**Background**
Network switches often have free SFP slots, meant for optical modules, where the installer has only copper cable. We need a plug-in module that turns such a slot into a gigabit copper port with an RJ45 jack. Technicians swap it in running racks. It is a low-cost accessory and price decides most orders.

**Goals**
- 1000BASE-T over 100 m of Cat5e cable.
- Fitted and removed by hand, without tools, with at most 10 N of finger force to unlatch. It must stay latched while a cord is plugged in.
- 200,000 a year.

**Constraints**
- Cage, to SFF-8432: 14.0 x 8.95 mm inside. Module section 13.55 ±0.25 x 8.55 ±0.15 mm, 47.5 mm from stop to rear. The last 10.4 mm of its floor is open, at least 11.9 mm wide.
- Cage latch: a sprung tongue drops over a post 2.65 x 2.6 x 0.65 mm, 2.5 mm behind the stop. A 45° wedge, 5.1 mm wide, frees it. The wedge's tip lies at most 0.85 mm behind the stop when latched and must advance at least 1.9 mm.
- Card edge, to INF-8074: 9.2 x 1.0 mm, 2.25 mm above the underside, 3.2 mm inside the rear.
- Jack, to IEC 60603-7: cavity nominally 11.9 x 6.8 mm, eight contacts at 1.02 mm pitch, at least 0.98 N each.
- The latch holds 90 N. Insertion takes at most 18 N, extraction 12.5 N.
- Whatever the user pulls on bears 20 N pressed down.
- Outside the cage: at most 25 mm forward, 14 mm wide and 15 mm high when closed. Mass at most 30 g.
- 3.3 V, at most 1.5 W. 0 to 70 °C, indoors, no fan of its own.
- 1,500 V between cable and housing; housing earthed to the cage.

The maker assembles connectors and has the usual suppliers for machining, stamping, casting, moulding, plating, cable work, circuit boards and printing.

---

**What the slot leaves free**

The cage fixes the rear 47.5 mm almost completely. My freedom is inside that section and in the 25 x 14 x 15 mm in front of the panel. Three loads matter: 90 N on the latch post, 20 N on the open handle, and up to 18 N of plugging force on the card edge. I put the post, the plug's catch and the handle's pivots in one piece, so that no pull crosses a joint.

**The jack has to sit outside the cage**

Contact springs, cavity, clip room and roof stack up to 11.95 mm, against 8.95 mm inside the cage. The jack therefore goes into a nose in front of the stop, and the circuit fills the section behind it.

A bought jack would save tooling, but its own walls count. An 11.9 mm cavity with 0.6 mm of plastic and 0.6 mm of housing on each side is 14.3 mm wide, over the limit. So the housing itself forms the cavity's sides and roof, and a plastic insert supplies only the floor. The nose comes out 13.75 mm wide and 13.25 mm high.

The plug's clip springs up behind two shoulders where a 6.3 mm slot narrows to 4.06 mm. The plug stops 6.2 mm behind them.

**A cast tray and a cast lid**

The floor opening must be 11.9 mm wide in a section of at most 13.8 mm, so the side walls can be no thicker than 0.95 mm. Aluminium castings at about 1 mm fail that. Folded sheet would make the walls, but the post, pivots and catch would be extra pieces. Hot-chamber zinc fills 0.6 mm walls, conducts heat and takes nickel, so body and lid are zinc. The pair splits at the roof line. The body has 0.5° of draft and a front slide for the jack; the lid needs no slides.

The post's root is a triangle of 2.65 x 2.6 / 2 = 3.4 mm². At 90 N it sees 26 MPa in shear, low for zinc.

The lid hooks under the nose, 0.04 mm tight, and two studs at the rear are riveted under the floor. Screws would need bosses beside the card edge, where the pillars already come within 0.2 mm of the card.

**Releasing the tongue**

One option is a rocking lever that draws the post up into the body. A 1.0 mm lever with 0.65 mm of lift needs 1.65 mm, and only 1.3 mm lies between floor and board. It would also open a hole in the shield. A slider under the nose needs none of that room. It carries the 45° wedge, forked by 3.1 mm to pass both sides of the post.

A lever beside the jack has no space: 14 mm less the cavity and two 0.8 mm walls leaves 0.5 mm. So the handle is a bail that frames the jack and swings forward through 90°. Its two top tabs sweep through the plug's space, so a fitted plug blocks it.

A cam on the bail lies 1.15 mm before and 1.15 mm under the pivot. A quarter turn moves it 2.3 mm rearward; less 0.2 mm of lash, the slider travels 2.1 mm. The wedge's tip goes from 0.75 to 2.85 mm behind the stop. With the finger about 10 mm from the pivot and the cam at most 1.63 mm below it, 10 N gives at least 60 N on the slider, before friction.

A return spring would need space that the insert takes: it sits 0.05 mm over the slider. Instead a finger on the bail pulls a flat-backed pin on the slider home.

**Making the bail strong enough**

The bail has only 0.7 mm of width on each side of the jack opening. It also needs a cam, a return finger and ears of different widths. Bent wire or sheet cannot give these in one piece, and zinc is too weak: 20 N on one tab, 9 mm from the leg's foot, puts about 350 MPa into its 0.7 x 2.1 mm section. Metal injection moulding in 420 stainless, hardened, can. It is gold plated.

When open, the ears' square heels land on the nose. Pressing 20 N at the tabs' outer end, 11 mm out, against a 1.6 mm heel lever puts about 140 N on the heels and the two 2.0 mm stubs. Both stubs point right, so the bail slides on sideways. A rubber ring, squeezed from 0.4 to 0.32 mm under a washer, gives friction; the right stub is peened over the washer. When closed, ridges on two arms click behind knobs on the nose, each springing out 0.1 mm.

**Eight springs and 1,500 V**

Each contact is a hairpin of phosphor bronze, 0.48 mm wide and 0.4 mm thick, gold plated. At 1.02 mm pitch that leaves 0.54 mm between neighbouring arms. The tails alternate between two rows, which gives 2.04 mm pitch in a row and room for solder lands.

The insert holds the contacts in beds. A separate comb spaces their tips, holds them down and stops the plug. As one piece, the comb's slots would be undercuts over the insert's grooves. Both are PA6 V0. The board is reflowed first and the tails are soldered afterwards, so the nylon never sees the oven. The insert continues rearward as a 0.6 mm liner under and beside the cable side of the board, insulating it from the shell.

**Getting the heat out**

The line chip gives off 0.85 W and the module has no air passage. A block under the lid comes down to 1.2 mm above the chip, and a 1.5 mm silicone pad fills the gap at 20% squeeze. At 3 W/mK over 9 x 9 mm that is 4.9 K/W, or about 4 K. From the lid the heat passes to the cage.

**Earthing and fit in the cage**

One clip of 0.25 mm extra-hard 301 stainless, from a progressive die, is staked under the lid. Two fingers rise through the roof and one arches out on each side. They stand 0.7 mm proud on top and about 0.45 mm at the sides, and the cage presses each in by about 0.3 mm. I estimate 4 N on top and 5 N a side.

**Board and bought parts**

The board is 1.0 mm FR4 with six layers. It rests on ledges, and wedge-shaped keys on the lid enter notches in its edges, so plugging force goes into the casting. Chip, earth spring, rubber ring and washer are bought. So are the isolating transformer and the small components, which aren't in the model yet and will be laid out with the circuit. The pad and the polyester label are die cut.

**Order of assembly**

1. Press the contacts into the insert, add the comb and stake its pegs.
2. Set the populated board on the insert and solder the tails.
3. Push the slider into the body from the front, then the board group through the nose.
4. Slide on bail, ring and washer; peen the stub.
5. Stake the clip to the lid and stick on the pad. Hook the lid in, swing it down and rivet it.
6. Test, then label.

**Check against the brief**

- Module section: met as drawn, 13.30 to 13.75 x 8.55 mm, 47.5 mm long. The roof's edges lie on the lower width limit, with no room for casting scatter, so the rear must be drawn wider and the castings must be gauged.
- Floor opening: met, 10.4 mm long and 11.96 mm wide. The lid's pillars lean up to 1.1 mm back over it higher up, so I will gauge it on a host connector.
- Post, wedge and card edge: met; the post is 2.65 x 2.6 x 0.65 mm, the card 9.2 x 1.0 mm, and the wedge advances 2.1 mm from 0.75 mm behind the stop.
- Jack cavity: 12.1 x 6.85 mm at the mouth, 11.93 x 6.76 mm at the plug's stop. That is 0.04 mm under nominal height; to be tested with a gauge.
- Contacts: eight at 1.02 mm pitch, met; force estimated at 1.05 to 1.45 N, to be tested.
- Latch, 90 N: met by calculation; the post's root sees 26 MPa in shear and about 40 MPa in bending, and zinc yields near 200 MPa.
- Insertion and extraction: to be tested. The clip's 14 N and the cage floor's 4 N of reaction cost about 5 N at a friction of 0.3.
- Fitting and removal without tools: met. Unlatching force: to be tested; the detent alone is estimated at 3 to 5 N.
- Staying latched with a cord in: met; a 6.5 mm high plug stops the tabs after about 13°, with the slider moved 0.1 mm.
- Handle, 20 N: missed on one tab by estimate; to be tested. Pressed on both tabs alike, the lugs that carry the stubs should yield near 25 N, a thin margin that their small size imposes. On one tab, the nearer lug takes nearly all of it and should yield near 14 N. The lugs must be thickened, or the stubs held at both ends, before release.
- Outside the cage: met, 22.25 mm forward, 13.75 mm wide, 13.25 mm high.
- Mass: not shown yet; 24 g without the transformer and small components, which may add up to 6 g and must be chosen and weighed.
- Power: 1.05 W typical; the maximum is to be tested.
- Link over 100 m, 0 to 70 °C, 1,500 V and earthing: to be tested.
- 200,000 a year: castings, mouldings and stampings come from permanent tools; output to be tested.
- Price: not costed; quotes are needed.

Weak spots still open:
- The nose hangs 2.6 mm below the module's underside, lower than SFF-8432's envelope, so closely stacked ports need checking; the buyer must say which switches count.
- The clip's fingers, pressed flush, reach about their yield stress; their crests must come lower.
- A six-way plug would bend contacts 1 and 8 permanently; they need more spring travel, or the buyer's word that a warning will do.
- The slider runs dry, and nothing is sealed against dust.
- PA6 limits the soldering time at the tails, which has to be worked out.

design.py (build123d, millimetres) builds the pieces and their assembly, and ends with product, the parts list, where each made piece names the folder of its shop programs. Its other words: bodies: what moves as one, the first standing still; joins: how the copies of a body hold; joints: a tree, each at 0 in the pose drawn; holds_by: the pair that keeps a setting, or hand, or load; flexible: thin and springy; stops: copies that meet at the end of a range; followers: pushed along until they touch; order: each copy with the way it comes from, and how far; show: about six seconds of the product at work; stands: false if it is held, hung or bolted down; mounted: what a wall, door or bench holds; set: formed after fitting; pushed: stays until it is moved on; part_of: the larger machine; yearly: how many are made in a year; spec: the ratings, loads, sizes and flows of such a product; turn: leaves its place by turning; tools: tool points with their payload.

FILE: design.py
"""Gigabit copper SFP transceiver with an RJ45 jack. y = 0 is the stop against the cage, z = 0 the underside of the nose."""

from math import cos, radians, sqrt, tan

from build123d import *


DRAFT = 0.5
SLOPE = tan(radians(DRAFT))
SHUT_OFF = tan(radians(3))  # the lean at which die halves shut on each other
SIDES = (-1, 1)

# Shell, to SFF-8432 (13.55 +-0.25 wide); the nose hangs lower than that standard's envelope
WIDTH, COLLAR_WIDTH, COLLAR_END = 13.45, 13.75, 15.5
HEIGHT, LENGTH, OPENING = 8.55, 47.5, 37.1
BELLY, WALL, ROOF, FLOOR, EDGE_R = 2.6, 0.6, 0.65, 0.95, 0.5
TOP, DECK = BELLY + HEIGHT, BELLY + FLOOR
SEAM = TOP - ROOF
TRAY_WIDTH, TRAY_END, LEDGE_X, LEDGE_Y = 11.96, 38.0, 5.15, 15.2
POST_Y, POST_WIDTH, POST_LENGTH, POST_HEIGHT = 2.5, 2.65, 2.6, 0.65

# Nose and jack, to IEC 60603-7 (RJ45); the rooms are sized at the mouth and narrow by the draft
NOSE_TOP, NOSE_FRONT, MOUTH, BROW = TOP + 2.1, -16.4, -18.4, 12.2
STOP_X, SWEEP = 3.3, 1.7
JACK_WIDTH, JACK_FLOOR, JACK_ROOF = 12.1, 4.2, 11.05
JACK_SILL, JACK_END, PASSAGE_ROOF = 2.8, -1.9, 10.5
CLIP_SLOT, CLIP_NECK, CLIP_ROOF = 6.3, 4.06, 12.6
SHOULDER_Y, NOTCH_END, PLUG_STOP = -14.8, -10.8, -8.6

# Pivot and bail
PIVOT_Y, PIVOT_Z, PLAY = -20.0, 1.95, 0.2
STUB_D, EAR_HOLE = 2.0, 2.1
LEFT_LUG, RIGHT_LUG, LUG_TOP = (-6.8, -5.8), (4.5, 5.45), 2.75
LEFT_EAR, RIGHT_EAR = (-5.75, -4.85), (5.45, 6.1)
JOURNALS = [(LEFT_LUG[1], -5.15), (RIGHT_LUG[1], 6.05)]
STUB_FLAT = STUB_D / 2 * cos(radians(45))  # two flats let the journals leave the die
RING_D, RING_THICK, RING_SEAT = 3.0, 0.4, (JOURNALS[1][1], 6.42)  # drawn free; the stub's shoulder sets a squeeze of 20%
WASHER_THICK, TIP_D, TIP_HEAD = 0.15, 1.5, (2.1, 0.3)  # the stub's tip is peened over a washer
BAIL_FACE, BAIL_WIDTH, BAIL_TOP, BAIL_SILL, TAB_GAP, TAB_THICK = -20.5, 13.5, 13.0, 4.05, 7.0, 1.3
KNUCKLE_R, HEEL, BAR, CAM, SWING = 1.5, 1.8, 1.1, (-0.85, 1.35), 90
CRANK, CAM_NOSE_R, LASH = 1.15, 0.25, 0.2  # the cam's nose lies CRANK before and under the pivot
FINGER = (-2.15, -1.45)  # narrow, so that it passes the slider's tongue at assembly
TOE = (CAM_NOSE_R + 0.02 - CRANK, -1.45)  # centre of the finger's round toe, which holds the slider at home when the bail is closed
DETENT_Y, KNOB_R, RIDGE_R, RIDGE_HIGH, DETENT = -17.5, 0.5, 0.35, 0.15, 0.1  # each leg springs out by DETENT
RIDGE_X = JACK_WIDTH / 2 - RIDGE_HIGH + RIDGE_R
KNOB_X = RIDGE_X - (KNOB_R + RIDGE_R - DETENT)
RIDGE_Y = DETENT_Y + sqrt((KNOB_R + RIDGE_R) ** 2 - (RIDGE_X - KNOB_X) ** 2)

# Slider: ramp to SFF-8432, 5.1 wide at 45 degrees, its tip at most 0.85 behind the stop when latched
STROKE = 2 * CRANK - LASH
TRAVEL = STROKE + 0.15  # to the stop
PIN_Y, PIN_Z, PIN_D, PIN_LENGTH = PIVOT_Y - CRANK, PIVOT_Z - CRANK, 0.9, 1.6
PIN_FOOT = (0.2, 0.15)  # thickness and z of the lower edge of the pin's flat back, on which the toe pulls straight along the track
SLIDER_WIDTH, SLIDER_FRONT, SLIDER_TOP, FLANGE = 7.0, -17.9, PIN_Z + PIN_D / 2, 0.65
TRACK_WIDTH, RAIL_WIDTH, RAIL_END, LIP = 2 * RIGHT_LUG[0], 8.6, JACK_END - TRAVEL, 0.58  # the rails' ends are the stop
RAMP_WIDTH, RAMP_TIP, FORK_GAP, FORK_ROOT, TINE_TOP = 5.1, 0.75, 3.1, 1.8, BELLY + 0.15
LEFT_PRONG, RIGHT_PRONG, TONGUE, PRONG_HEEL = (-3.05, -2.35), (3.25, 4.3), (0.35, CAM[1]), -15.6

# Board: card edge to INF-8074
BOARD_Z, BOARD_THICK, CARD_WIDTH, CARD_EDGE, BEVEL = BELLY + 2.25, 1.0, 9.2, LENGTH - 3.2, 0.3
BOARD_TOP = BOARD_Z + BOARD_THICK
BOARD_WIDTH, BOARD_FRONT, BOARD_SHOULDER = 11.5, -5.4, 33.6
KEY_Y, KEY_WIDTH, KEY_DEPTH, ROUTER_R = 29.0, 1.6, 0.8, 0.5
PHY_Y, PHY_SIZE, PHY_HEIGHT = 20.0, 9.0, 0.9
CHIP_PAD, PAD_SQUEEZE, PAD_R = (9.0, 1.5), 0.3, 0.5  # side and free thickness; soft, 3 W/mK
EARTH_AT, EARTH_SIZE, EARTH_THICK = (4.5, 0.7), (1.2, 2.7, 1.6), 0.1  # drawn free; the floor presses it by 0.3

# Cover and label
JOINT_LEAN = (SEAM - BELLY) * SHUT_OFF  # the cover's die parts along the joint between tray and hood, which therefore leans
SLAB_Z, HOOD_Y = 9.35, (TRAY_END + PLAY, TRAY_END + PLAY - JOINT_LEAN)
HOOD_CORNER = (LENGTH - 3, BELLY), (LENGTH, BELLY + 2)
HOOK_TOP = PASSAGE_ROOF + MOUTH * SLOPE + 0.04  # tight under the nose, so that it draws the seam shut
RIB_X, RIB_THICK, RIB_Y, RIB_Z = 5.6, 0.75, 15.6, BOARD_TOP + 0.1  # clear of the thickest board
PILLAR_X, PILLAR_WIDTH, PILLAR_Y, PILLAR_Z = 5.33, 1.15, BOARD_SHOULDER + 0.4, 4.25
CATCH_Y, CATCH_SHANK, CATCH_HEAD, CATCH_Z, SEAT_Y = 36.4, (0.8, 0.9), (1.2, 1.3, 0.55), BELLY + 0.7, 35.0
WINDOW_Y, WINDOW_WIDTH, SPRING_X, SIDE_SPRING_Z = (5.6, 13.0), 2.3, 2.3, 7.4
NOTCH_Y, SHELF_Y, SHELF_X = (WINDOW_Y[0], 15.4), 10.5, 6.48  # the side springs' tips bear on shelves
LABEL_WIDTH, LABEL_Y, LABEL_THICK, LABEL_CORNER = 10.2, (14.4, 44.8), 0.05, 1.2

# Grounding clip, drawn free; in the cage the top pair presses with 4 N and each side with 5 N
CLIP_THICK, CLIP_R, CLIP_WIDTH, BAND_Y, ROOT_WIDTH = 0.25, 1.0, 11.9, (0.9, 3.4), 3.2
SPRING_WIDTH, SPRING_ROOT, SPRING_CREST, SPRING_RADII = 1.75, 6.1, 9.3, (1.2, 2.5)
TOP_ARCH, SIDE_ARCH = (1.7, 11.5, 0.55), (1.4, 14.6, 0.75)  # rise of the crest, end of the tip and its rise
STAKE_Y, STAKE_D, STAKE_HOLE, STAKE_HEAD = 2.2, 1.3, 1.4, (2.0, 0.35)

# Jack insert, comb and contacts; a seated plug presses each contact with 1.05 to 1.45 N
INSERT_WIDTH, INSERT_FRONT, KEEL_Z = 11.7, -17.2, SLIDER_TOP + 0.05
CONTACTS, PITCH, CONTACT_WIDTH, CONTACT_THICK, CONTACT_ANGLES = 8, 1.02, 0.48, 0.4, (5, 27)
GROOVE, GROOVE_Z, HAIRPIN_Y, KINK_Y, TIP_Y, PRELOAD = 0.6, KEEL_Z + 0.5, -15.4, -12.3, -7.6, 0.1
CONTACT_RADII, BED_Y, BED_Z, TANG_WIDTH = (0.8, 0.8, 0.8, 2.0), -6.8, GROOVE_Z + 0.05, 0.68
SHORT_TAIL, LONG_TAIL, TAIL_TOP, TAIL_POINT, TAIL_HOLE = -4.0, -2.7, BOARD_TOP + 0.5, 0.12, 0.85  # two rows
COMB_BACK, COMB_STEP, COMB_TOP = (-6.4, -5.6), 8.85, JACK_ROOF - 0.2
PEG_D, PEG_HOLE, PEG_HEAD, COMB_PEG, BOARD_PEG = 0.9, 1.0, (1.4, 0.35), (5.05, -7.4), (-3.6, -0.4)
LINER_X, LINER_Z, LINER_ENDS = 4.75, (DECK + 0.05, 7.5), (14.8, -1.9)  # insulates the cable side; left and right end
CONTACT_X = [(n - (CONTACTS - 1) / 2) * PITCH for n in range(CONTACTS)]
TAILS = list(zip(CONTACT_X, CONTACTS // 2 * [LONG_TAIL, SHORT_TAIL]))

# Centre lines of the bent strips, as corners
LEG_Z = BED_Z + CONTACT_THICK / 2
KNEE_Z = LEG_Z + 1.95
KINK_Z = KNEE_Z + (KINK_Y - HAIRPIN_Y) * tan(radians(CONTACT_ANGLES[0]))
TIP_Z = KINK_Z + (TIP_Y - KINK_Y) * tan(radians(CONTACT_ANGLES[1]))
CONTACT_LINES = {y: [(y, TAIL_TOP), (y, LEG_Z), (HAIRPIN_Y, LEG_Z), (HAIRPIN_Y, KNEE_Z), (KINK_Y, KINK_Z), (TIP_Y, TIP_Z)]
                 for y in (SHORT_TAIL, LONG_TAIL)}
TOP_LINE, SIDE_LINE = ([(BAND_Y[0], 0), (SPRING_ROOT, 0), (SPRING_CREST, rise), (end, tip)] for rise, end, tip in (TOP_ARCH, SIDE_ARCH))
BAND_X, BAND_Z, CLIP_FOOT = (CLIP_WIDTH - CLIP_THICK) / 2, SEAM - CLIP_THICK / 2, SIDE_SPRING_Z - SPRING_WIDTH / 2
BAND_LINE = [(-BAND_X, CLIP_FOOT), (-BAND_X, BAND_Z), (BAND_X, BAND_Z), (BAND_X, CLIP_FOOT)]
ROOT = [(-ROOT_WIDTH / 2, BAND_Y[1]), (ROOT_WIDTH / 2, BAND_Y[1]), (SPRING_WIDTH / 2, WINDOW_Y[0]), (-SPRING_WIDTH / 2, WINDOW_Y[0])]

UP, DOWN = (Align.CENTER, Align.CENTER, Align.MIN), (Align.CENTER, Align.CENTER, Align.MAX)


def span(width, middle=0):
    return middle - width / 2, middle + width / 2


def block(x, y, z, mode=Mode.ADD):
    """A box between two x, two y and two z."""
    with Locations((sum(x) / 2, sum(y) / 2, sum(z) / 2)):
        return Box(abs(x[1] - x[0]), abs(y[1] - y[0]), abs(z[1] - z[0]), mode=mode)


def blocks(x, y, z, mode=Mode.ADD):
    """A box and its mirror image on the left."""
    for side in SIDES:
        block((side * x[0], side * x[1]), y, z, mode)


def across(sketch, x, mode=Mode.ADD):
    """Extrudes a (y, z) sketch between two x."""
    extrude(Plane.YZ.offset(x[0]) * sketch, x[1] - x[0], dir=(1, 0, 0), mode=mode)


def along(sketch, y, taper=0, mode=Mode.ADD):
    """Extrudes an (x, z) sketch between two y."""
    extrude(Plane.XZ.offset(-y[0]) * sketch, y[1] - y[0], dir=(0, 1, 0), taper=taper, mode=mode)


def outline(*corners):
    with BuildSketch() as sketch:
        with BuildLine():
            Polyline(*corners, close=True)
        make_face()
    return sketch.sketch


def section(width, z0, z1, slope=SLOPE, radius=0):
    """A cross-section that is width wide at z0 and leans in toward z1, where its corners may be round."""
    far = width / 2 - slope * abs(z1 - z0)
    face = outline((-width / 2, z0), (width / 2, z0), (far, z1), (-far, z1)).face()
    return face.fillet_2d(radius, [v for v in face.vertices() if abs(v.Y - z1) < 1e-6]) if radius else face


def strip(corners, radii, thickness):
    """The edge view of a bent strip."""
    with BuildSketch() as sketch:
        with BuildLine():
            FilletPolyline(*corners, radius=[r + thickness / 2 for r in radii])
        trace(line_width=thickness)
    return sketch.sketch


def sleeve(top, end, radius=0):
    """The part that enters the cage: a collar, a short lead-in and the narrower rest."""
    stations = [(0, COLLAR_WIDTH), (COLLAR_END, COLLAR_WIDTH), (COLLAR_END + 0.6, WIDTH), (end, WIDTH)]
    loft([Plane.XZ.offset(-y) * section(width, BELLY, top, radius=radius) for y, width in stations], ruled=True)


def stud_end(diameter, head, staked):
    """Radius and height of a stud's end: its head, or the plain length that is upset into it."""
    return (head[0] / 2, head[1]) if staked else (diameter / 2, head[1] * (head[0] / diameter) ** 2)


def jack_room():
    """The inside of the nose: plug and comb, insert, plug's clip, passage for the board, slider's track."""
    rooms = [(JACK_WIDTH, JACK_SILL, JACK_ROOF, COMB_BACK[1]), (JACK_WIDTH, JACK_SILL, JACK_FLOOR, JACK_END),
             (CLIP_SLOT + 0.2, JACK_FLOOR, CLIP_ROOF, -1.0), (JACK_WIDTH, DECK + MOUTH * SLOPE, PASSAGE_ROOF, 0),
             (TRACK_WIDTH, LIP, JACK_FLOOR, JACK_END)]
    with BuildPart() as room:
        for width, z0, z1, end in rooms:
            along(section(width, z0, z1, slope=0), (MOUTH, end), taper=DRAFT)
        across(outline((JACK_END, DECK - 0.35), (JACK_END + 0.7, DECK), (JACK_END, DECK)), span(INSERT_WIDTH))  # lead-in for the card
    return room.part


def make_body(staked=True):
    with BuildPart() as body:
        # Nose, with its rear corners swept forward
        along(section(COLLAR_WIDTH, BELLY, NOSE_TOP, radius=EDGE_R), (MOUTH, 0))
        along(section(COLLAR_WIDTH, BELLY, 0, radius=0.3), (MOUTH, 0))
        with BuildSketch():
            with BuildLine():
                SagittaArc((STOP_X, 0), (7, -SWEEP), 0.15)
                Polyline((7, -SWEEP), (7, 0), (STOP_X, 0))
            make_face()
            mirror(about=Plane.YZ)
        extrude(amount=NOSE_TOP, mode=Mode.SUBTRACT)
        along(section(COLLAR_WIDTH, BELLY, TOP, radius=EDGE_R), (-SWEEP, 0))
        block(span(15), (MOUTH, NOSE_FRONT), (BROW, NOSE_TOP), Mode.SUBTRACT)
        add(jack_room(), mode=Mode.SUBTRACT)
        block(span(CLIP_NECK), (NOSE_FRONT, SHOULDER_Y), (BROW, NOSE_TOP), Mode.SUBTRACT)
        block(span(CLIP_SLOT), (SHOULDER_Y, NOTCH_END), (BROW, NOSE_TOP), Mode.SUBTRACT)
        with Locations([(side * KNOB_X, DETENT_Y, BROW) for side in SIDES]):
            Cylinder(KNOB_R, BAIL_TOP - BROW - 0.1, align=UP)

        # Tray, with ledges for the board and seats for the cover's catches
        sleeve(SEAM, TRAY_END)
        along(section(TRAY_WIDTH, DECK, SEAM, slope=-SLOPE), (0, TRAY_END), mode=Mode.SUBTRACT)
        block(span(TRAY_WIDTH), (OPENING, TRAY_END), (BELLY, DECK), Mode.SUBTRACT)
        across(outline((TRAY_END, BELLY), (TRAY_END, SEAM), (TRAY_END - JOINT_LEAN, SEAM)), span(15), Mode.SUBTRACT)
        seat_x = span(CATCH_HEAD[0] + 0.1, PILLAR_X)
        blocks((LEDGE_X, 6.2), (LEDGE_Y, BOARD_SHOULDER), (DECK, BOARD_Z))
        blocks((seat_x[0] - WALL, 6.2), (BOARD_SHOULDER, OPENING), (DECK, PILLAR_Z - 0.05))
        blocks(seat_x, (SEAT_Y, OPENING), (BELLY, CATCH_Z), Mode.SUBTRACT)
        blocks(span(CATCH_SHANK[0] + 0.1, PILLAR_X), (CATCH_Y - CATCH_SHANK[1] / 2 - 0.05, OPENING), (CATCH_Z, PILLAR_Z), Mode.SUBTRACT)

        # Notches for the side springs, each with a shelf for the spring's tip
        low, high = span(WINDOW_WIDTH, SIDE_SPRING_Z)
        blocks((SHELF_X - WALL - 0.03, 6.2), (SHELF_Y, NOTCH_Y[1]), (DECK, high))
        block(span(15), (NOTCH_Y[0], SHELF_Y), (low, high), Mode.SUBTRACT)
        block(span(15), NOTCH_Y, (high, SEAM), Mode.SUBTRACT)
        for side in SIDES:
            shelf = [(SHELF_X, low), (7, low), (7, high), (SHELF_X - 0.15, high), (SHELF_X, high - 0.3)]
            along(outline(*((side * x, z) for x, z in shelf)), (SHELF_Y, NOTCH_Y[1]), mode=Mode.SUBTRACT)

        # Underside: slider's track, notch for its right prong, grooves for the fork, latch post
        block(span(SLIDER_WIDTH + PLAY), (MOUTH, 0), (0, FLANGE + 0.1), Mode.SUBTRACT)
        block(span(RAMP_WIDTH + 2 * PLAY), (JACK_END, 0), (0, BELLY), Mode.SUBTRACT)
        block((0, RIGHT_PRONG[1] + PLAY), (MOUTH, PRONG_HEEL + TRAVEL + PLAY), (0, PIN_Z), Mode.SUBTRACT)
        blocks((FORK_GAP / 2 - PLAY, RAMP_WIDTH / 2 + PLAY), (JACK_END, 4.4), (BELLY, TINE_TOP + 0.15), Mode.SUBTRACT)
        loft([Pos(0, POST_Y, z) * outline((-width / 2, 0), (width / 2, 0), (0, length)).face()
              for z, width, length in ((BELLY, POST_WIDTH, POST_LENGTH), (BELLY - POST_HEIGHT, 2.2, 1.6))], ruled=True)

        # Pivot lugs; both stubs point right, so that the bail slides on sideways
        tip = PIVOT_Y - STUB_D / 2
        for x, chin, heel in ((LEFT_LUG, 1.2, MOUTH - 0.6), (RIGHT_LUG, 0.6, PIVOT_Y)):
            lug = outline((MOUTH, 0), (MOUTH, LUG_TOP), (tip, LUG_TOP), (tip, chin), (heel, 0)).face()
            across(lug.fillet_2d(LUG_TOP - PIVOT_Z, [lug.vertices().sort_by_distance((tip, LUG_TOP))[0]]), x)
        with BuildSketch(mode=Mode.PRIVATE) as journal:
            with Locations((PIVOT_Y, PIVOT_Z)):
                Circle(STUB_D / 2)
            with Locations((PIVOT_Y + STUB_FLAT, PIVOT_Z + STUB_FLAT)):
                Rectangle(2, 2, align=Align.MAX, mode=Mode.INTERSECT)
        for x in JOURNALS:
            across(journal.sketch, x)
        with Locations(Location((RING_SEAT[1], PIVOT_Y, PIVOT_Z), (0, 90, 0))):
            Cylinder(STUB_D / 2, RING_SEAT[1] - RING_SEAT[0], align=DOWN)
            Cylinder(TIP_D / 2, WASHER_THICK, align=UP)
            with Locations((0, 0, WASHER_THICK)):
                Cylinder(*stud_end(TIP_D, TIP_HEAD, staked), align=UP)
    return body.part

def make_cover(staked=True):
    with BuildPart() as cover:
        # Roof, with a hood over the card edge
        sleeve(TOP, LENGTH, EDGE_R)
        across(outline((0, BELLY), (HOOD_Y[0], BELLY), (HOOD_Y[1], SEAM), (0, SEAM)), span(15), Mode.SUBTRACT)
        along(section(TRAY_WIDTH + 0.12, BELLY, SLAB_Z), (HOOD_Y[1], LENGTH), mode=Mode.SUBTRACT)
        across(outline(*HOOD_CORNER, (LENGTH, BELLY)), span(15), Mode.SUBTRACT)
        across(outline((LENGTH - 0.7, SLAB_Z), (LENGTH, SLAB_Z), (LENGTH, SLAB_Z + 0.7)), span(TRAY_WIDTH - 0.1), Mode.SUBTRACT)
        blocks(span(WINDOW_WIDTH, SPRING_X), WINDOW_Y, (SEAM, TOP), Mode.SUBTRACT)

        # Two pillars beside the card edge, with gussets; a short stud on each is riveted under the floor
        for side in SIDES:
            with BuildSketch(Plane.XY.offset(PILLAR_Z)):
                with Locations((side * PILLAR_X, PILLAR_Y)):
                    Rectangle(PILLAR_WIDTH, HOOD_Y[0] - PILLAR_Y, align=(Align.CENTER, Align.MIN))
            extrude(amount=SEAM - PILLAR_Z, taper=-DRAFT)
        with BuildSketch(mode=Mode.PRIVATE) as gusset:
            with BuildLine():
                SagittaArc((OPENING, PILLAR_Z), (HOOD_Y[0], SLAB_Z), 0.2)
                Polyline((HOOD_Y[0], SLAB_Z), (LENGTH - 1, SLAB_Z), (LENGTH - 1, PILLAR_Z), (OPENING, PILLAR_Z))
            make_face()
        across(gusset.sketch, span(TRAY_WIDTH - 0.04), Mode.SUBTRACT)
        blank = *CATCH_SHANK, CATCH_HEAD[0] * CATCH_HEAD[1] * CATCH_HEAD[2] / (CATCH_SHANK[0] * CATCH_SHANK[1])
        with Locations([(side * PILLAR_X, CATCH_Y, CATCH_Z) for side in SIDES]):
            Box(*CATCH_SHANK, PILLAR_Z - CATCH_Z, align=UP)
            Box(*(CATCH_HEAD if staked else blank), align=DOWN)

        # Tabs that fill the body's notches, hook under the nose, heat block, ribs that lap the seam and key the board
        tab_z = SIDE_SPRING_Z + WINDOW_WIDTH / 2 + 0.05, SEAM
        blocks((RIB_X, 6.78), (NOTCH_Y[0] + 0.15, NOTCH_Y[1] - 0.3), tab_z)
        blocks(span(RIB_THICK - 0.1, RIB_X), (NOTCH_Y[0] + 0.15, RIB_Y + 0.5), tab_z)
        block(span(6), (0, BAND_Y[0] - PLAY), (HOOK_TOP - ROOF, SEAM))
        block(span(6), (-0.9, 0), (HOOK_TOP - ROOF, HOOK_TOP))
        block(span(2 * RIB_X), span(PHY_SIZE + 0.2, PHY_Y), (BOARD_TOP + PHY_HEIGHT + CHIP_PAD[1] - PAD_SQUEEZE, SEAM))
        for side in SIDES:
            with BuildSketch(Plane.XY.offset(SEAM)):
                with Locations((side * RIB_X, RIB_Y)):
                    Rectangle(RIB_THICK, PILLAR_Y + 0.5 - RIB_Y, align=(Align.CENTER, Align.MIN))
            extrude(amount=RIB_Z - SEAM, taper=DRAFT)
            across(Pos(KEY_Y, 0) * section(KEY_WIDTH, RIB_Z, BOARD_Z + 0.2, slope=0.2), span(RIB_THICK - 0.1, side * RIB_X))
        fillet(cover.edges().filter_by(lambda e: abs(e.center().Z - SEAM) < 1e-6 and abs(e.center().X) < 1 and LEDGE_Y < e.center().Y < KEY_Y), 0.4)

        # Studs that are staked over the grounding clip
        with Locations([(side * SPRING_X, STAKE_Y, SEAM - CLIP_THICK) for side in SIDES]):
            Cylinder(STAKE_D / 2, CLIP_THICK, align=UP)
            Cylinder(*stud_end(STAKE_D, STAKE_HEAD, staked), align=DOWN)
    return cover.part


def make_bail():
    """About the pivot; it stands closed."""
    face, back, foot, top = BAIL_FACE - PIVOT_Y, MOUTH - PIVOT_Y, KNUCKLE_R, BAIL_TOP - PIVOT_Z
    sill, tab, arm = BAIL_SILL - PIVOT_Z, JACK_ROOF - PIVOT_Z, (BROW + PLAY - PIVOT_Z, BAIL_TOP - 0.05 - PIVOT_Z)
    cam_back, cam_foot, over_tongue = CAM_NOSE_R - CRANK, -CRANK - CAM_NOSE_R, SLIDER_TOP + PLAY - PIVOT_Z
    with BuildPart() as bail:
        # Frame round the jack, with two tabs for the finger and two arms whose ridges click behind the body's knobs
        with BuildSketch(Plane.XZ.offset(-face)):
            with Locations((0, (foot + top) / 2)):
                RectangleRounded(BAIL_WIDTH, top - foot, 0.3)
            add(section(JACK_WIDTH, sill, tab, slope=0), mode=Mode.SUBTRACT)
            add(section(TAB_GAP, tab, top, slope=0), mode=Mode.SUBTRACT)
        extrude(amount=face - back)
        block(span(JACK_WIDTH), (face + TAB_THICK, back), (tab, top), Mode.SUBTRACT)
        across(outline((face + 0.8, sill), (back, sill - 0.3), (back, sill)), span(JACK_WIDTH), Mode.SUBTRACT)
        fillet(bail.faces().sort_by(Axis.Y)[0].edges().filter_by(Axis.X).group_by(Axis.Z)[-1], 0.2)
        blocks((JACK_WIDTH / 2, BAIL_WIDTH / 2 - 0.1), (back, NOSE_FRONT - PLAY - PIVOT_Y), arm)
        with Locations([(side * RIDGE_X, RIDGE_Y - PIVOT_Y, arm[0]) for side in SIDES]):
            Cylinder(RIDGE_R, arm[1] - arm[0], align=UP)

        # Knuckle: two ears whose square heels land on the nose when open, the cam that pushes the slider, the finger that pulls it back
        with BuildSketch(mode=Mode.PRIVATE) as knuckle:
            add(outline((-HEEL, -back), (KNUCKLE_R, -back), (KNUCKLE_R, foot), (-HEEL, foot)))
            for corner, radius in (((-HEEL, foot), KNUCKLE_R), ((KNUCKLE_R, -back), KNUCKLE_R), ((-HEEL, -back), 0.2)):
                fillet(knuckle.vertices().sort_by_distance(corner)[0], radius)
        across(knuckle.sketch, (LEFT_EAR[0], RIGHT_EAR[1]))
        block((LEFT_EAR[1], FINGER[0]), span(4), (-2, 0.55), Mode.SUBTRACT)
        block((FINGER[0], CAM[0]), (-2, 0), (-2, 0.55), Mode.SUBTRACT)
        block((FINGER[1], CAM[0]), (0, 2), (-2, over_tongue), Mode.SUBTRACT)
        with BuildSketch(mode=Mode.PRIVATE) as toe:
            SlotCenterPoint((TOE[0] / 2, TOE[1]), TOE, 2 * CAM_NOSE_R)
        across(toe.sketch, FINGER)
        relief = outline((-2, cam_foot), (-2, -2), (2, -2), (2, BAR), (0.4, BAR), (cam_back, over_tongue), (cam_back, cam_foot)).face()
        across(relief.fillet_2d(CAM_NOSE_R, [relief.vertices().sort_by_distance((cam_back, cam_foot))[0]]), CAM, Mode.SUBTRACT)
        block((CAM[1], RIGHT_EAR[0]), span(4), (-2, BAR), Mode.SUBTRACT)
        for x in (LEFT_EAR, RIGHT_EAR):
            with Locations((sum(x) / 2, 0, 0)):
                Cylinder(EAR_HOLE / 2, x[1] - x[0], rotation=(0, 90, 0), mode=Mode.SUBTRACT)
    return bail.part


def make_slider():
    """In the latched position."""
    heel = RAMP_TIP - BELLY
    with BuildPart() as slider:
        # Plate with rails, ending in the forked ramp
        across(outline((SLIDER_FRONT, 0), (heel, 0), (heel + FLANGE, FLANGE), (SLIDER_FRONT, FLANGE)), span(SLIDER_WIDTH))
        across(outline((SLIDER_FRONT, 0), (heel, 0), (RAMP_TIP, BELLY), (RAMP_TIP, TINE_TOP), (heel + 0.8, TINE_TOP),
                       (heel + 0.2, SLIDER_TOP), (SLIDER_FRONT, SLIDER_TOP)), span(RAMP_WIDTH))
        block(span(SLIDER_WIDTH), (SLIDER_FRONT, RAIL_END), (FLANGE, PIN_Z))
        block(span(RAIL_WIDTH), (SLIDER_FRONT, RAIL_END), (PIN_Z, SLIDER_TOP))
        block(span(FORK_GAP), (heel, RAMP_TIP), (FORK_ROOT, TINE_TOP), Mode.SUBTRACT)
        block(span(FORK_GAP), (RAMP_TIP - 1.1, RAMP_TIP), (0, TINE_TOP), Mode.SUBTRACT)

        # Front: left prong with the return pin, tongue for the cam, right prong
        block((LEFT_PRONG[1], TONGUE[0]), (SLIDER_FRONT, -15.9), (0, SLIDER_TOP), Mode.SUBTRACT)
        block((-RAIL_WIDTH / 2, LEFT_PRONG[0]), (SLIDER_FRONT, NOSE_FRONT), (0, SLIDER_TOP), Mode.SUBTRACT)
        block(LEFT_PRONG, (PIN_Y - 1.1, SLIDER_FRONT), (0, PIN_Z))
        block(RIGHT_PRONG, (PIN_Y - 0.2, PRONG_HEEL), (0, PIN_Z))
        block(TONGUE, (PIN_Y + CAM_NOSE_R + LASH, SLIDER_FRONT), (0, SLIDER_TOP))
        block(LEFT_PRONG, (PIN_Y, SLIDER_FRONT), span(PIN_D, PIN_Z))
        with BuildSketch(mode=Mode.PRIVATE) as pin:
            with BuildLine():
                RadiusArc((PIN_Y - PIN_D / 2, PIN_Z), (PIN_Y, SLIDER_TOP), PIN_D / 2)
                Polyline((PIN_Y, SLIDER_TOP), (PIN_Y, PIN_FOOT[1]), (PIN_Y - PIN_FOOT[0], PIN_FOOT[1]), (PIN_Y - PIN_D / 2, PIN_Z))
            make_face()
        across(pin.sketch, (LEFT_PRONG[0], LEFT_PRONG[0] + PIN_LENGTH))
    return slider.part


def make_ring():
    with BuildPart() as ring:
        Cylinder(RING_D / 2, RING_THICK, align=UP)
        Hole(STUB_D / 2)
        fillet(ring.edges().filter_by(GeomType.CIRCLE).group_by(SortBy.RADIUS)[-1], 0.15)
    return ring.part


def make_washer():
    with BuildPart() as washer:
        Cylinder(RING_D / 2, WASHER_THICK, align=UP)
        Hole(TIP_D / 2 + 0.05)
    return washer.part


def make_clip():
    top_spring, side_spring = (strip(line, SPRING_RADII, CLIP_THICK) for line in (TOP_LINE, SIDE_LINE))
    root = outline(*ROOT)
    with BuildPart() as clip:
        along(strip(BAND_LINE, (CLIP_R, CLIP_R), CLIP_THICK), BAND_Y)
        for side in SIDES:
            across(Pos(0, BAND_Z) * top_spring, span(SPRING_WIDTH, side * SPRING_X))
            extrude(Pos(side * SPRING_X, 0, BAND_Z) * root, CLIP_THICK / 2, both=True)
            leg = Plane((side * BAND_X, 0, SIDE_SPRING_Z), x_dir=(0, 1, 0), z_dir=(0, 0, -side))
            extrude(leg * side_spring, SPRING_WIDTH / 2, both=True)
        with Locations([(side * SPRING_X, STAKE_Y, SEAM) for side in SIDES]):
            Hole(STAKE_HOLE / 2, 1)
    return clip.part


def make_insert():
    def sill(y):
        return y, JACK_SILL + (y - MOUTH) * SLOPE

    with BuildPart() as insert:
        across(outline(sill(INSERT_FRONT), sill(JACK_END), (JACK_END, JACK_FLOOR), (INSERT_FRONT + 1.3, JACK_FLOOR),
                       (INSERT_FRONT, JACK_FLOOR - 0.3)), span(INSERT_WIDTH))
        block(span(RAIL_WIDTH), (NOSE_FRONT, JACK_END), (KEEL_Z, JACK_FLOOR - 1))

        # Each contact flexes in a groove, sits tight in a bed behind it, and is keyed by its tangs in a cross slot
        for x, tail in TAILS:
            block(span(GROOVE, x), (HAIRPIN_Y - 0.35, BED_Y), (GROOVE_Z, JACK_FLOOR), Mode.SUBTRACT)
            block(span(CONTACT_WIDTH - 0.02, x), (BED_Y, tail + CONTACT_THICK / 2), (BED_Z, JACK_FLOOR), Mode.SUBTRACT)
        block(span(2 * CONTACT_X[-1] + TANG_WIDTH + 0.06), (COMB_BACK[0] - 0.03, COMB_BACK[1] + 0.03), (BED_Z, JACK_FLOOR), Mode.SUBTRACT)

        # Liner under and beside the board's cable side, with seats and a pilot peg for the board
        block(span(2 * (LINER_X + WALL)), (JACK_END, JACK_END + 1), (LINER_Z[0], JACK_FLOOR))
        block((-LINER_X - WALL, 2.5), (JACK_END, LINER_ENDS[0]), (LINER_Z[0], JACK_FLOOR))
        for side, end in zip(SIDES, LINER_ENDS):
            along(Pos(side * (LINER_X + WALL / 2), 0) * section(WALL, JACK_FLOOR, LINER_Z[1]), (BOARD_FRONT, end))
            block((side * (LINER_X - 0.4), side * (LINER_X + 0.1)), (BOARD_FRONT, end), (JACK_FLOOR, BOARD_Z))
        with Locations((*BOARD_PEG, JACK_FLOOR)):
            peg = Cylinder(PEG_D / 2, TAIL_TOP + 0.5 - JACK_FLOOR, align=UP)
        chamfer(peg.edges().sort_by(Axis.Z)[-1], 0.2)

        # Holes for the comb's pegs and room for their heads
        with Locations([(side * COMB_PEG[0], COMB_PEG[1], JACK_FLOOR) for side in SIDES]):
            Hole(PEG_HOLE / 2)
        blocks((RAIL_WIDTH / 2, INSERT_WIDTH / 2), span(2, COMB_PEG[1]), (KEEL_Z, LINER_Z[0]), Mode.SUBTRACT)
    return insert.part


def make_comb(staked=True):
    with BuildPart() as comb:
        block(span(INSERT_WIDTH), (PLUG_STOP, COMB_BACK[1]), (JACK_FLOOR, COMB_TOP))
        block(span(CLIP_SLOT + 0.2), (PLUG_STOP, COMB_BACK[0]), (COMB_STEP, COMB_TOP), Mode.SUBTRACT)  # room for the plug's nose
        for x in CONTACT_X:
            block(span(GROOVE, x), (PLUG_STOP, COMB_BACK[0]), (JACK_FLOOR, TIP_Z - PRELOAD), Mode.SUBTRACT)
        block(span(2 * CONTACT_X[-1] + TANG_WIDTH), COMB_BACK, (BED_Z + CONTACT_THICK, JACK_FLOOR))  # holds the contacts in their beds
        with Locations([(side * COMB_PEG[0], COMB_PEG[1], LINER_Z[0]) for side in SIDES]):
            Cylinder(PEG_D / 2, JACK_FLOOR - LINER_Z[0], align=UP)
            Cylinder(*stud_end(PEG_D, PEG_HEAD, staked), align=DOWN)
    return comb.part


def make_contact(tail=SHORT_TAIL):
    with BuildPart() as contact:
        across(strip(CONTACT_LINES[tail], CONTACT_RADII, CONTACT_THICK), span(CONTACT_WIDTH))
        chamfer(contact.edges().filter_by(Axis.Y).filter_by_position(Axis.Z, TAIL_TOP - 0.01, TAIL_TOP + 0.01), TAIL_POINT)
        block(span(TANG_WIDTH), COMB_BACK, span(CONTACT_THICK, LEG_Z))
    return contact.part


def make_long_contact():
    return make_contact(LONG_TAIL)


def board_outline():
    half, neck = BOARD_WIDTH / 2, LINER_X - 0.1

    def edge(side, liner_end):
        key, step = span(KEY_WIDTH, KEY_Y), liner_end + 0.3
        corners = [(neck, BOARD_FRONT), (neck, step), (half, step), (half, key[0]), (half - KEY_DEPTH, key[0]), (half - KEY_DEPTH, key[1]),
                   (half, key[1]), (half, BOARD_SHOULDER), (CARD_WIDTH / 2, BOARD_SHOULDER), (CARD_WIDTH / 2, CARD_EDGE)]
        return [(side * x, y) for x, y in corners]

    with BuildSketch() as plan:
        add(outline(*edge(1, LINER_ENDS[1]), *reversed(edge(-1, LINER_ENDS[0]))))
        fillet(plan.vertices().filter_by(lambda v: abs(v.X) < half - 0.1 and BOARD_FRONT + 1 < v.Y < CARD_EDGE - 1), ROUTER_R)
    return plan.sketch


def make_board():
    with BuildPart() as board:
        extrude(board_outline(), BOARD_THICK, dir=(0, 0, 1))
        chamfer(board.edges().filter_by(Axis.X).group_by(Axis.Y)[-1], BEVEL)
        with Locations(TAILS):
            Hole(TAIL_HOLE / 2)
        with Locations(BOARD_PEG):
            Hole(PEG_HOLE / 2)
    return board.part


def make_earth_spring():
    """It hangs from z = 0; its bow leads as the card slides in."""
    width, length, height = EARTH_SIZE
    base, bow = -EARTH_THICK / 2, (length - EARTH_THICK) / 2
    line = [(-length / 2, base), (bow, base), (bow, -0.7), (-0.6, -height), (-bow, -1.1)]
    with BuildPart() as spring:
        across(strip(line, (0.2, 0.2, 0.3), EARTH_THICK), span(width))
    return spring.part


def make_phy():
    with BuildPart() as phy:
        Box(PHY_SIZE, PHY_SIZE, PHY_HEIGHT, align=UP)
    return phy.part


def make_chip_pad():
    with BuildPart() as pad:
        with BuildSketch():
            RectangleRounded(CHIP_PAD[0], CHIP_PAD[0], PAD_R)
        extrude(amount=CHIP_PAD[1])
    return pad.part


def make_label():
    with BuildPart() as label:
        with BuildSketch() as plan:
            add(section(LABEL_WIDTH, *LABEL_Y, slope=0))
            chamfer(plan.vertices().group_by(Axis.Y)[0].sort_by(Axis.X)[0], LABEL_CORNER)
        extrude(amount=LABEL_THICK)
    return label.part


if __name__ == "__main__":
    contact, long_contact = make_contact(), make_long_contact()
    assembly = Compound(children=[
        Location() * make_body(),  # Body-1
        Location() * make_cover(),  # Cover-1
        Location() * make_clip(),  # Grounding clip-1
        Location((0, 0, TOP)) * make_label(),  # Label-1
        Location((0, PIVOT_Y, PIVOT_Z)) * make_bail(),  # Bail-1
        Location((RING_SEAT[1], PIVOT_Y, PIVOT_Z), (0, -90, 0)) * make_ring(),  # Friction ring-1
        Location((RING_SEAT[1], PIVOT_Y, PIVOT_Z), (0, 90, 0)) * make_washer(),  # Pivot washer-1
        Location() * make_slider(),  # Latch slider-1
        Location() * make_insert(),  # Jack insert-1
        Location() * make_comb(),  # Comb-1
        *[Location((x, 0, 0)) * contact for x, tail in TAILS if tail == SHORT_TAIL],  # Contact
        *[Location((x, 0, 0)) * long_contact for x, tail in TAILS if tail == LONG_TAIL],  # Long contact
        Location((0, 0, BOARD_Z)) * make_board(),  # Board-1
        Location((0, PHY_Y, BOARD_TOP)) * make_phy(),  # PHY chip-1
        Location((0, PHY_Y, BOARD_TOP + PHY_HEIGHT)) * make_chip_pad(),  # Chip thermal pad-1
        Location((*EARTH_AT, BOARD_Z)) * make_earth_spring(),  # Earth spring-1
    ])

contacts = [f"{name}-{n + 1}" for name in ("Contact", "Long contact") for n in range(CONTACTS // 2)]
product = {
    "name": "Gigabit copper SFP transceiver",
    "yearly": 200000,

    "pieces": {
        "Body": {"folder": "body", "material": "zinc", "finish": "nickel", "set": True},
        "Cover": {"folder": "cover", "material": "zinc", "finish": "nickel", "set": True},
        "Bail": {"folder": "bail", "material": "stainless steel 420", "finish": "gold"},
        "Latch slider": {"folder": "slider", "material": "zinc", "finish": "nickel"},
        "Grounding clip": {"folder": "clip", "material": "stainless spring steel 301", "finish": "stainless steel", "flexible": True},  # extra hard
        "Contact": {"folder": "contact", "material": "phosphor bronze", "finish": "gold", "flexible": True},  # C5210 in spring temper
        "Long contact": {"folder": "long_contact", "material": "phosphor bronze", "finish": "gold", "flexible": True},
        "Jack insert": {"folder": "insert", "material": "PA6 V0", "finish": "black plastic"},
        "Comb": {"folder": "comb", "material": "PA6 V0", "finish": "black plastic", "set": True},
        "Board": {"folder": "board", "material": "FR4", "finish": "green"},
        "Chip thermal pad": {"folder": "chip_pad", "material": "silicone", "finish": "grey rubber"},
        "Label": {"folder": "label", "material": "PET", "finish": "white plastic"},
        "PHY chip": {"bought": "1000BASE-T PHY chip QFN-64 9 x 9, 0.85 W", "finish": "black plastic", "grams": 0.2},
        "Friction ring": {"bought": "flat rubber washer 2 x 3 x 0.4", "material": "rubber NBR", "finish": "black rubber", "grams": 0.002},
        "Pivot washer": {"bought": "shim washer 1.6 x 3 x 0.15", "material": "stainless steel 304", "finish": "blackened steel", "grams": 0.006},
        "Earth spring": {"bought": "SMT grounding spring 2.7 x 1.2 x 1.6, 1 N", "material": "phosphor bronze", "finish": "gold", "grams": 0.007, "flexible": True},
    },
    "bodies": {"shell": ["Body-1"], "bail": ["Bail-1"], "slider": ["Latch slider-1"]},
    "joins": [
        ["Cover-1", "Body-1", "stake"], ["Cover-1", "Grounding clip-1", "stake"], ["Label-1", "Cover-1", "glue"],
        ["Body-1", "Pivot washer-1", "stake"], ["Comb-1", "Jack insert-1", "stake"], ["PHY chip-1", "Board-1", "solder"],
        ["Earth spring-1", "Board-1", "solder"], ["Chip thermal pad-1", "Cover-1", "glue"],  # the pad clings by its own tack
        *[[name, "Jack insert-1", "press"] for name in contacts], *[[name, "Board-1", "solder"] for name in contacts],
    ],
    "joints": [
        {"name": "bail", "type": "hinge", "on": "shell", "moves": "bail", "at": [0, PIVOT_Y, PIVOT_Z], "axis": [1, 0, 0],
         "range": [0, SWING], "holds_by": ["Friction ring-1", "Bail-1"]},
        {"name": "release", "type": "slide", "on": "shell", "moves": "slider", "at": [0, PLUG_STOP, PIN_Z], "axis": [0, 1, 0], "range": [0, TRAVEL]},
    ],
    # The cam pushes the tongue; the finger pulls the pin all the way home
    "followers": [{"joint": "release", "between": ["Latch slider-1", "Bail-1"], "pushed": True}],
    # The heels of both ears end the swing
    "stops": [{"joint": "bail", "at": 0, "between": ["Bail-1", "Body-1"]}, {"joint": "bail", "at": SWING, "between": ["Bail-1", "Body-1"]},
              {"joint": "release", "at": TRAVEL, "between": ["Latch slider-1", "Body-1"]}],
    "order": [
        {"put": ["Body-1"]},
        {"put": ["Latch slider-1"], "from": [0, -1, 0], "travel": 25},
        {"group": "card", "steps": [
            {"put": ["Jack insert-1"]},
            {"put": contacts, "from": [0, 0, 1], "travel": 6},
            {"put": ["Comb-1"], "from": [0, 0, 1], "travel": 6},
            {"group": "populated board", "steps": [
                {"put": ["Board-1"]},
                {"put": ["PHY chip-1"], "from": [0, 0, 1], "travel": 3},
                {"put": ["Earth spring-1"], "from": [0, 0, -1], "travel": 3},
            ]},
            {"put": ["@populated board"], "from": [0, 0, 1], "travel": 8},
        ]},
        {"put": ["@card"], "from": [0, -1, 0], "travel": 70},
        {"put": ["Bail-1"], "turn": {"at": [0, PIVOT_Y, PIVOT_Z], "axis": [1, 0, 0], "angle": 9}, "path": [[1.75, 0, 0], [0, -8, 0]]},
        {"put": ["Friction ring-1"], "from": [1, 0, 0], "travel": 3},
        {"put": ["Pivot washer-1"], "from": [1, 0, 0], "travel": 3},
        {"group": "lid", "steps": [
            {"put": ["Cover-1"]},
            {"put": ["Grounding clip-1"], "from": [0, 0, -1], "travel": 10},
            {"put": ["Chip thermal pad-1"], "from": [0, 0, -1], "travel": 10},
        ]},
        {"put": ["@lid"], "turn": {"at": [0, 0, TOP], "axis": [1, 0, 0], "angle": 18}, "path": [[0, 1.3, 0], [0, 0, 12]]},
        {"put": ["Label-1"], "from": [0, 0, 1], "travel": 4},
    ],
    "show": [{"move": {"bail": SWING}, "seconds": 2}, {"move": {"bail": SWING}, "seconds": 1}, {"move": {"bail": 0}, "seconds": 2}],
    "stands": False,
    "mounted": ["Body-1"],
    "part_of": "network switch",
    "spec": {
        "size": [70, 14.6, 13.2], "grams": 24, "volts": 3.3, "watts": 1.05,
        "mates": [["Cover-1", "SFP module"], ["Jack insert-1", "RJ45 jack"]],
        "swap": {"pull": [0, -1, 0], "grip": "Bail-1", "release": "bail", "tools": False},
        "work": [{"drive": "bail", "by": "finger", "out": "release", "travel": STROKE, "newtons": 10}],
        "loads": [{"on": "Body-1", "newtons": 90, "way": [0, 1, 0], "at": [0, POST_Y, BELLY - POST_HEIGHT / 2]}, {"joint": "bail", "newtons": 20}],
    },
}
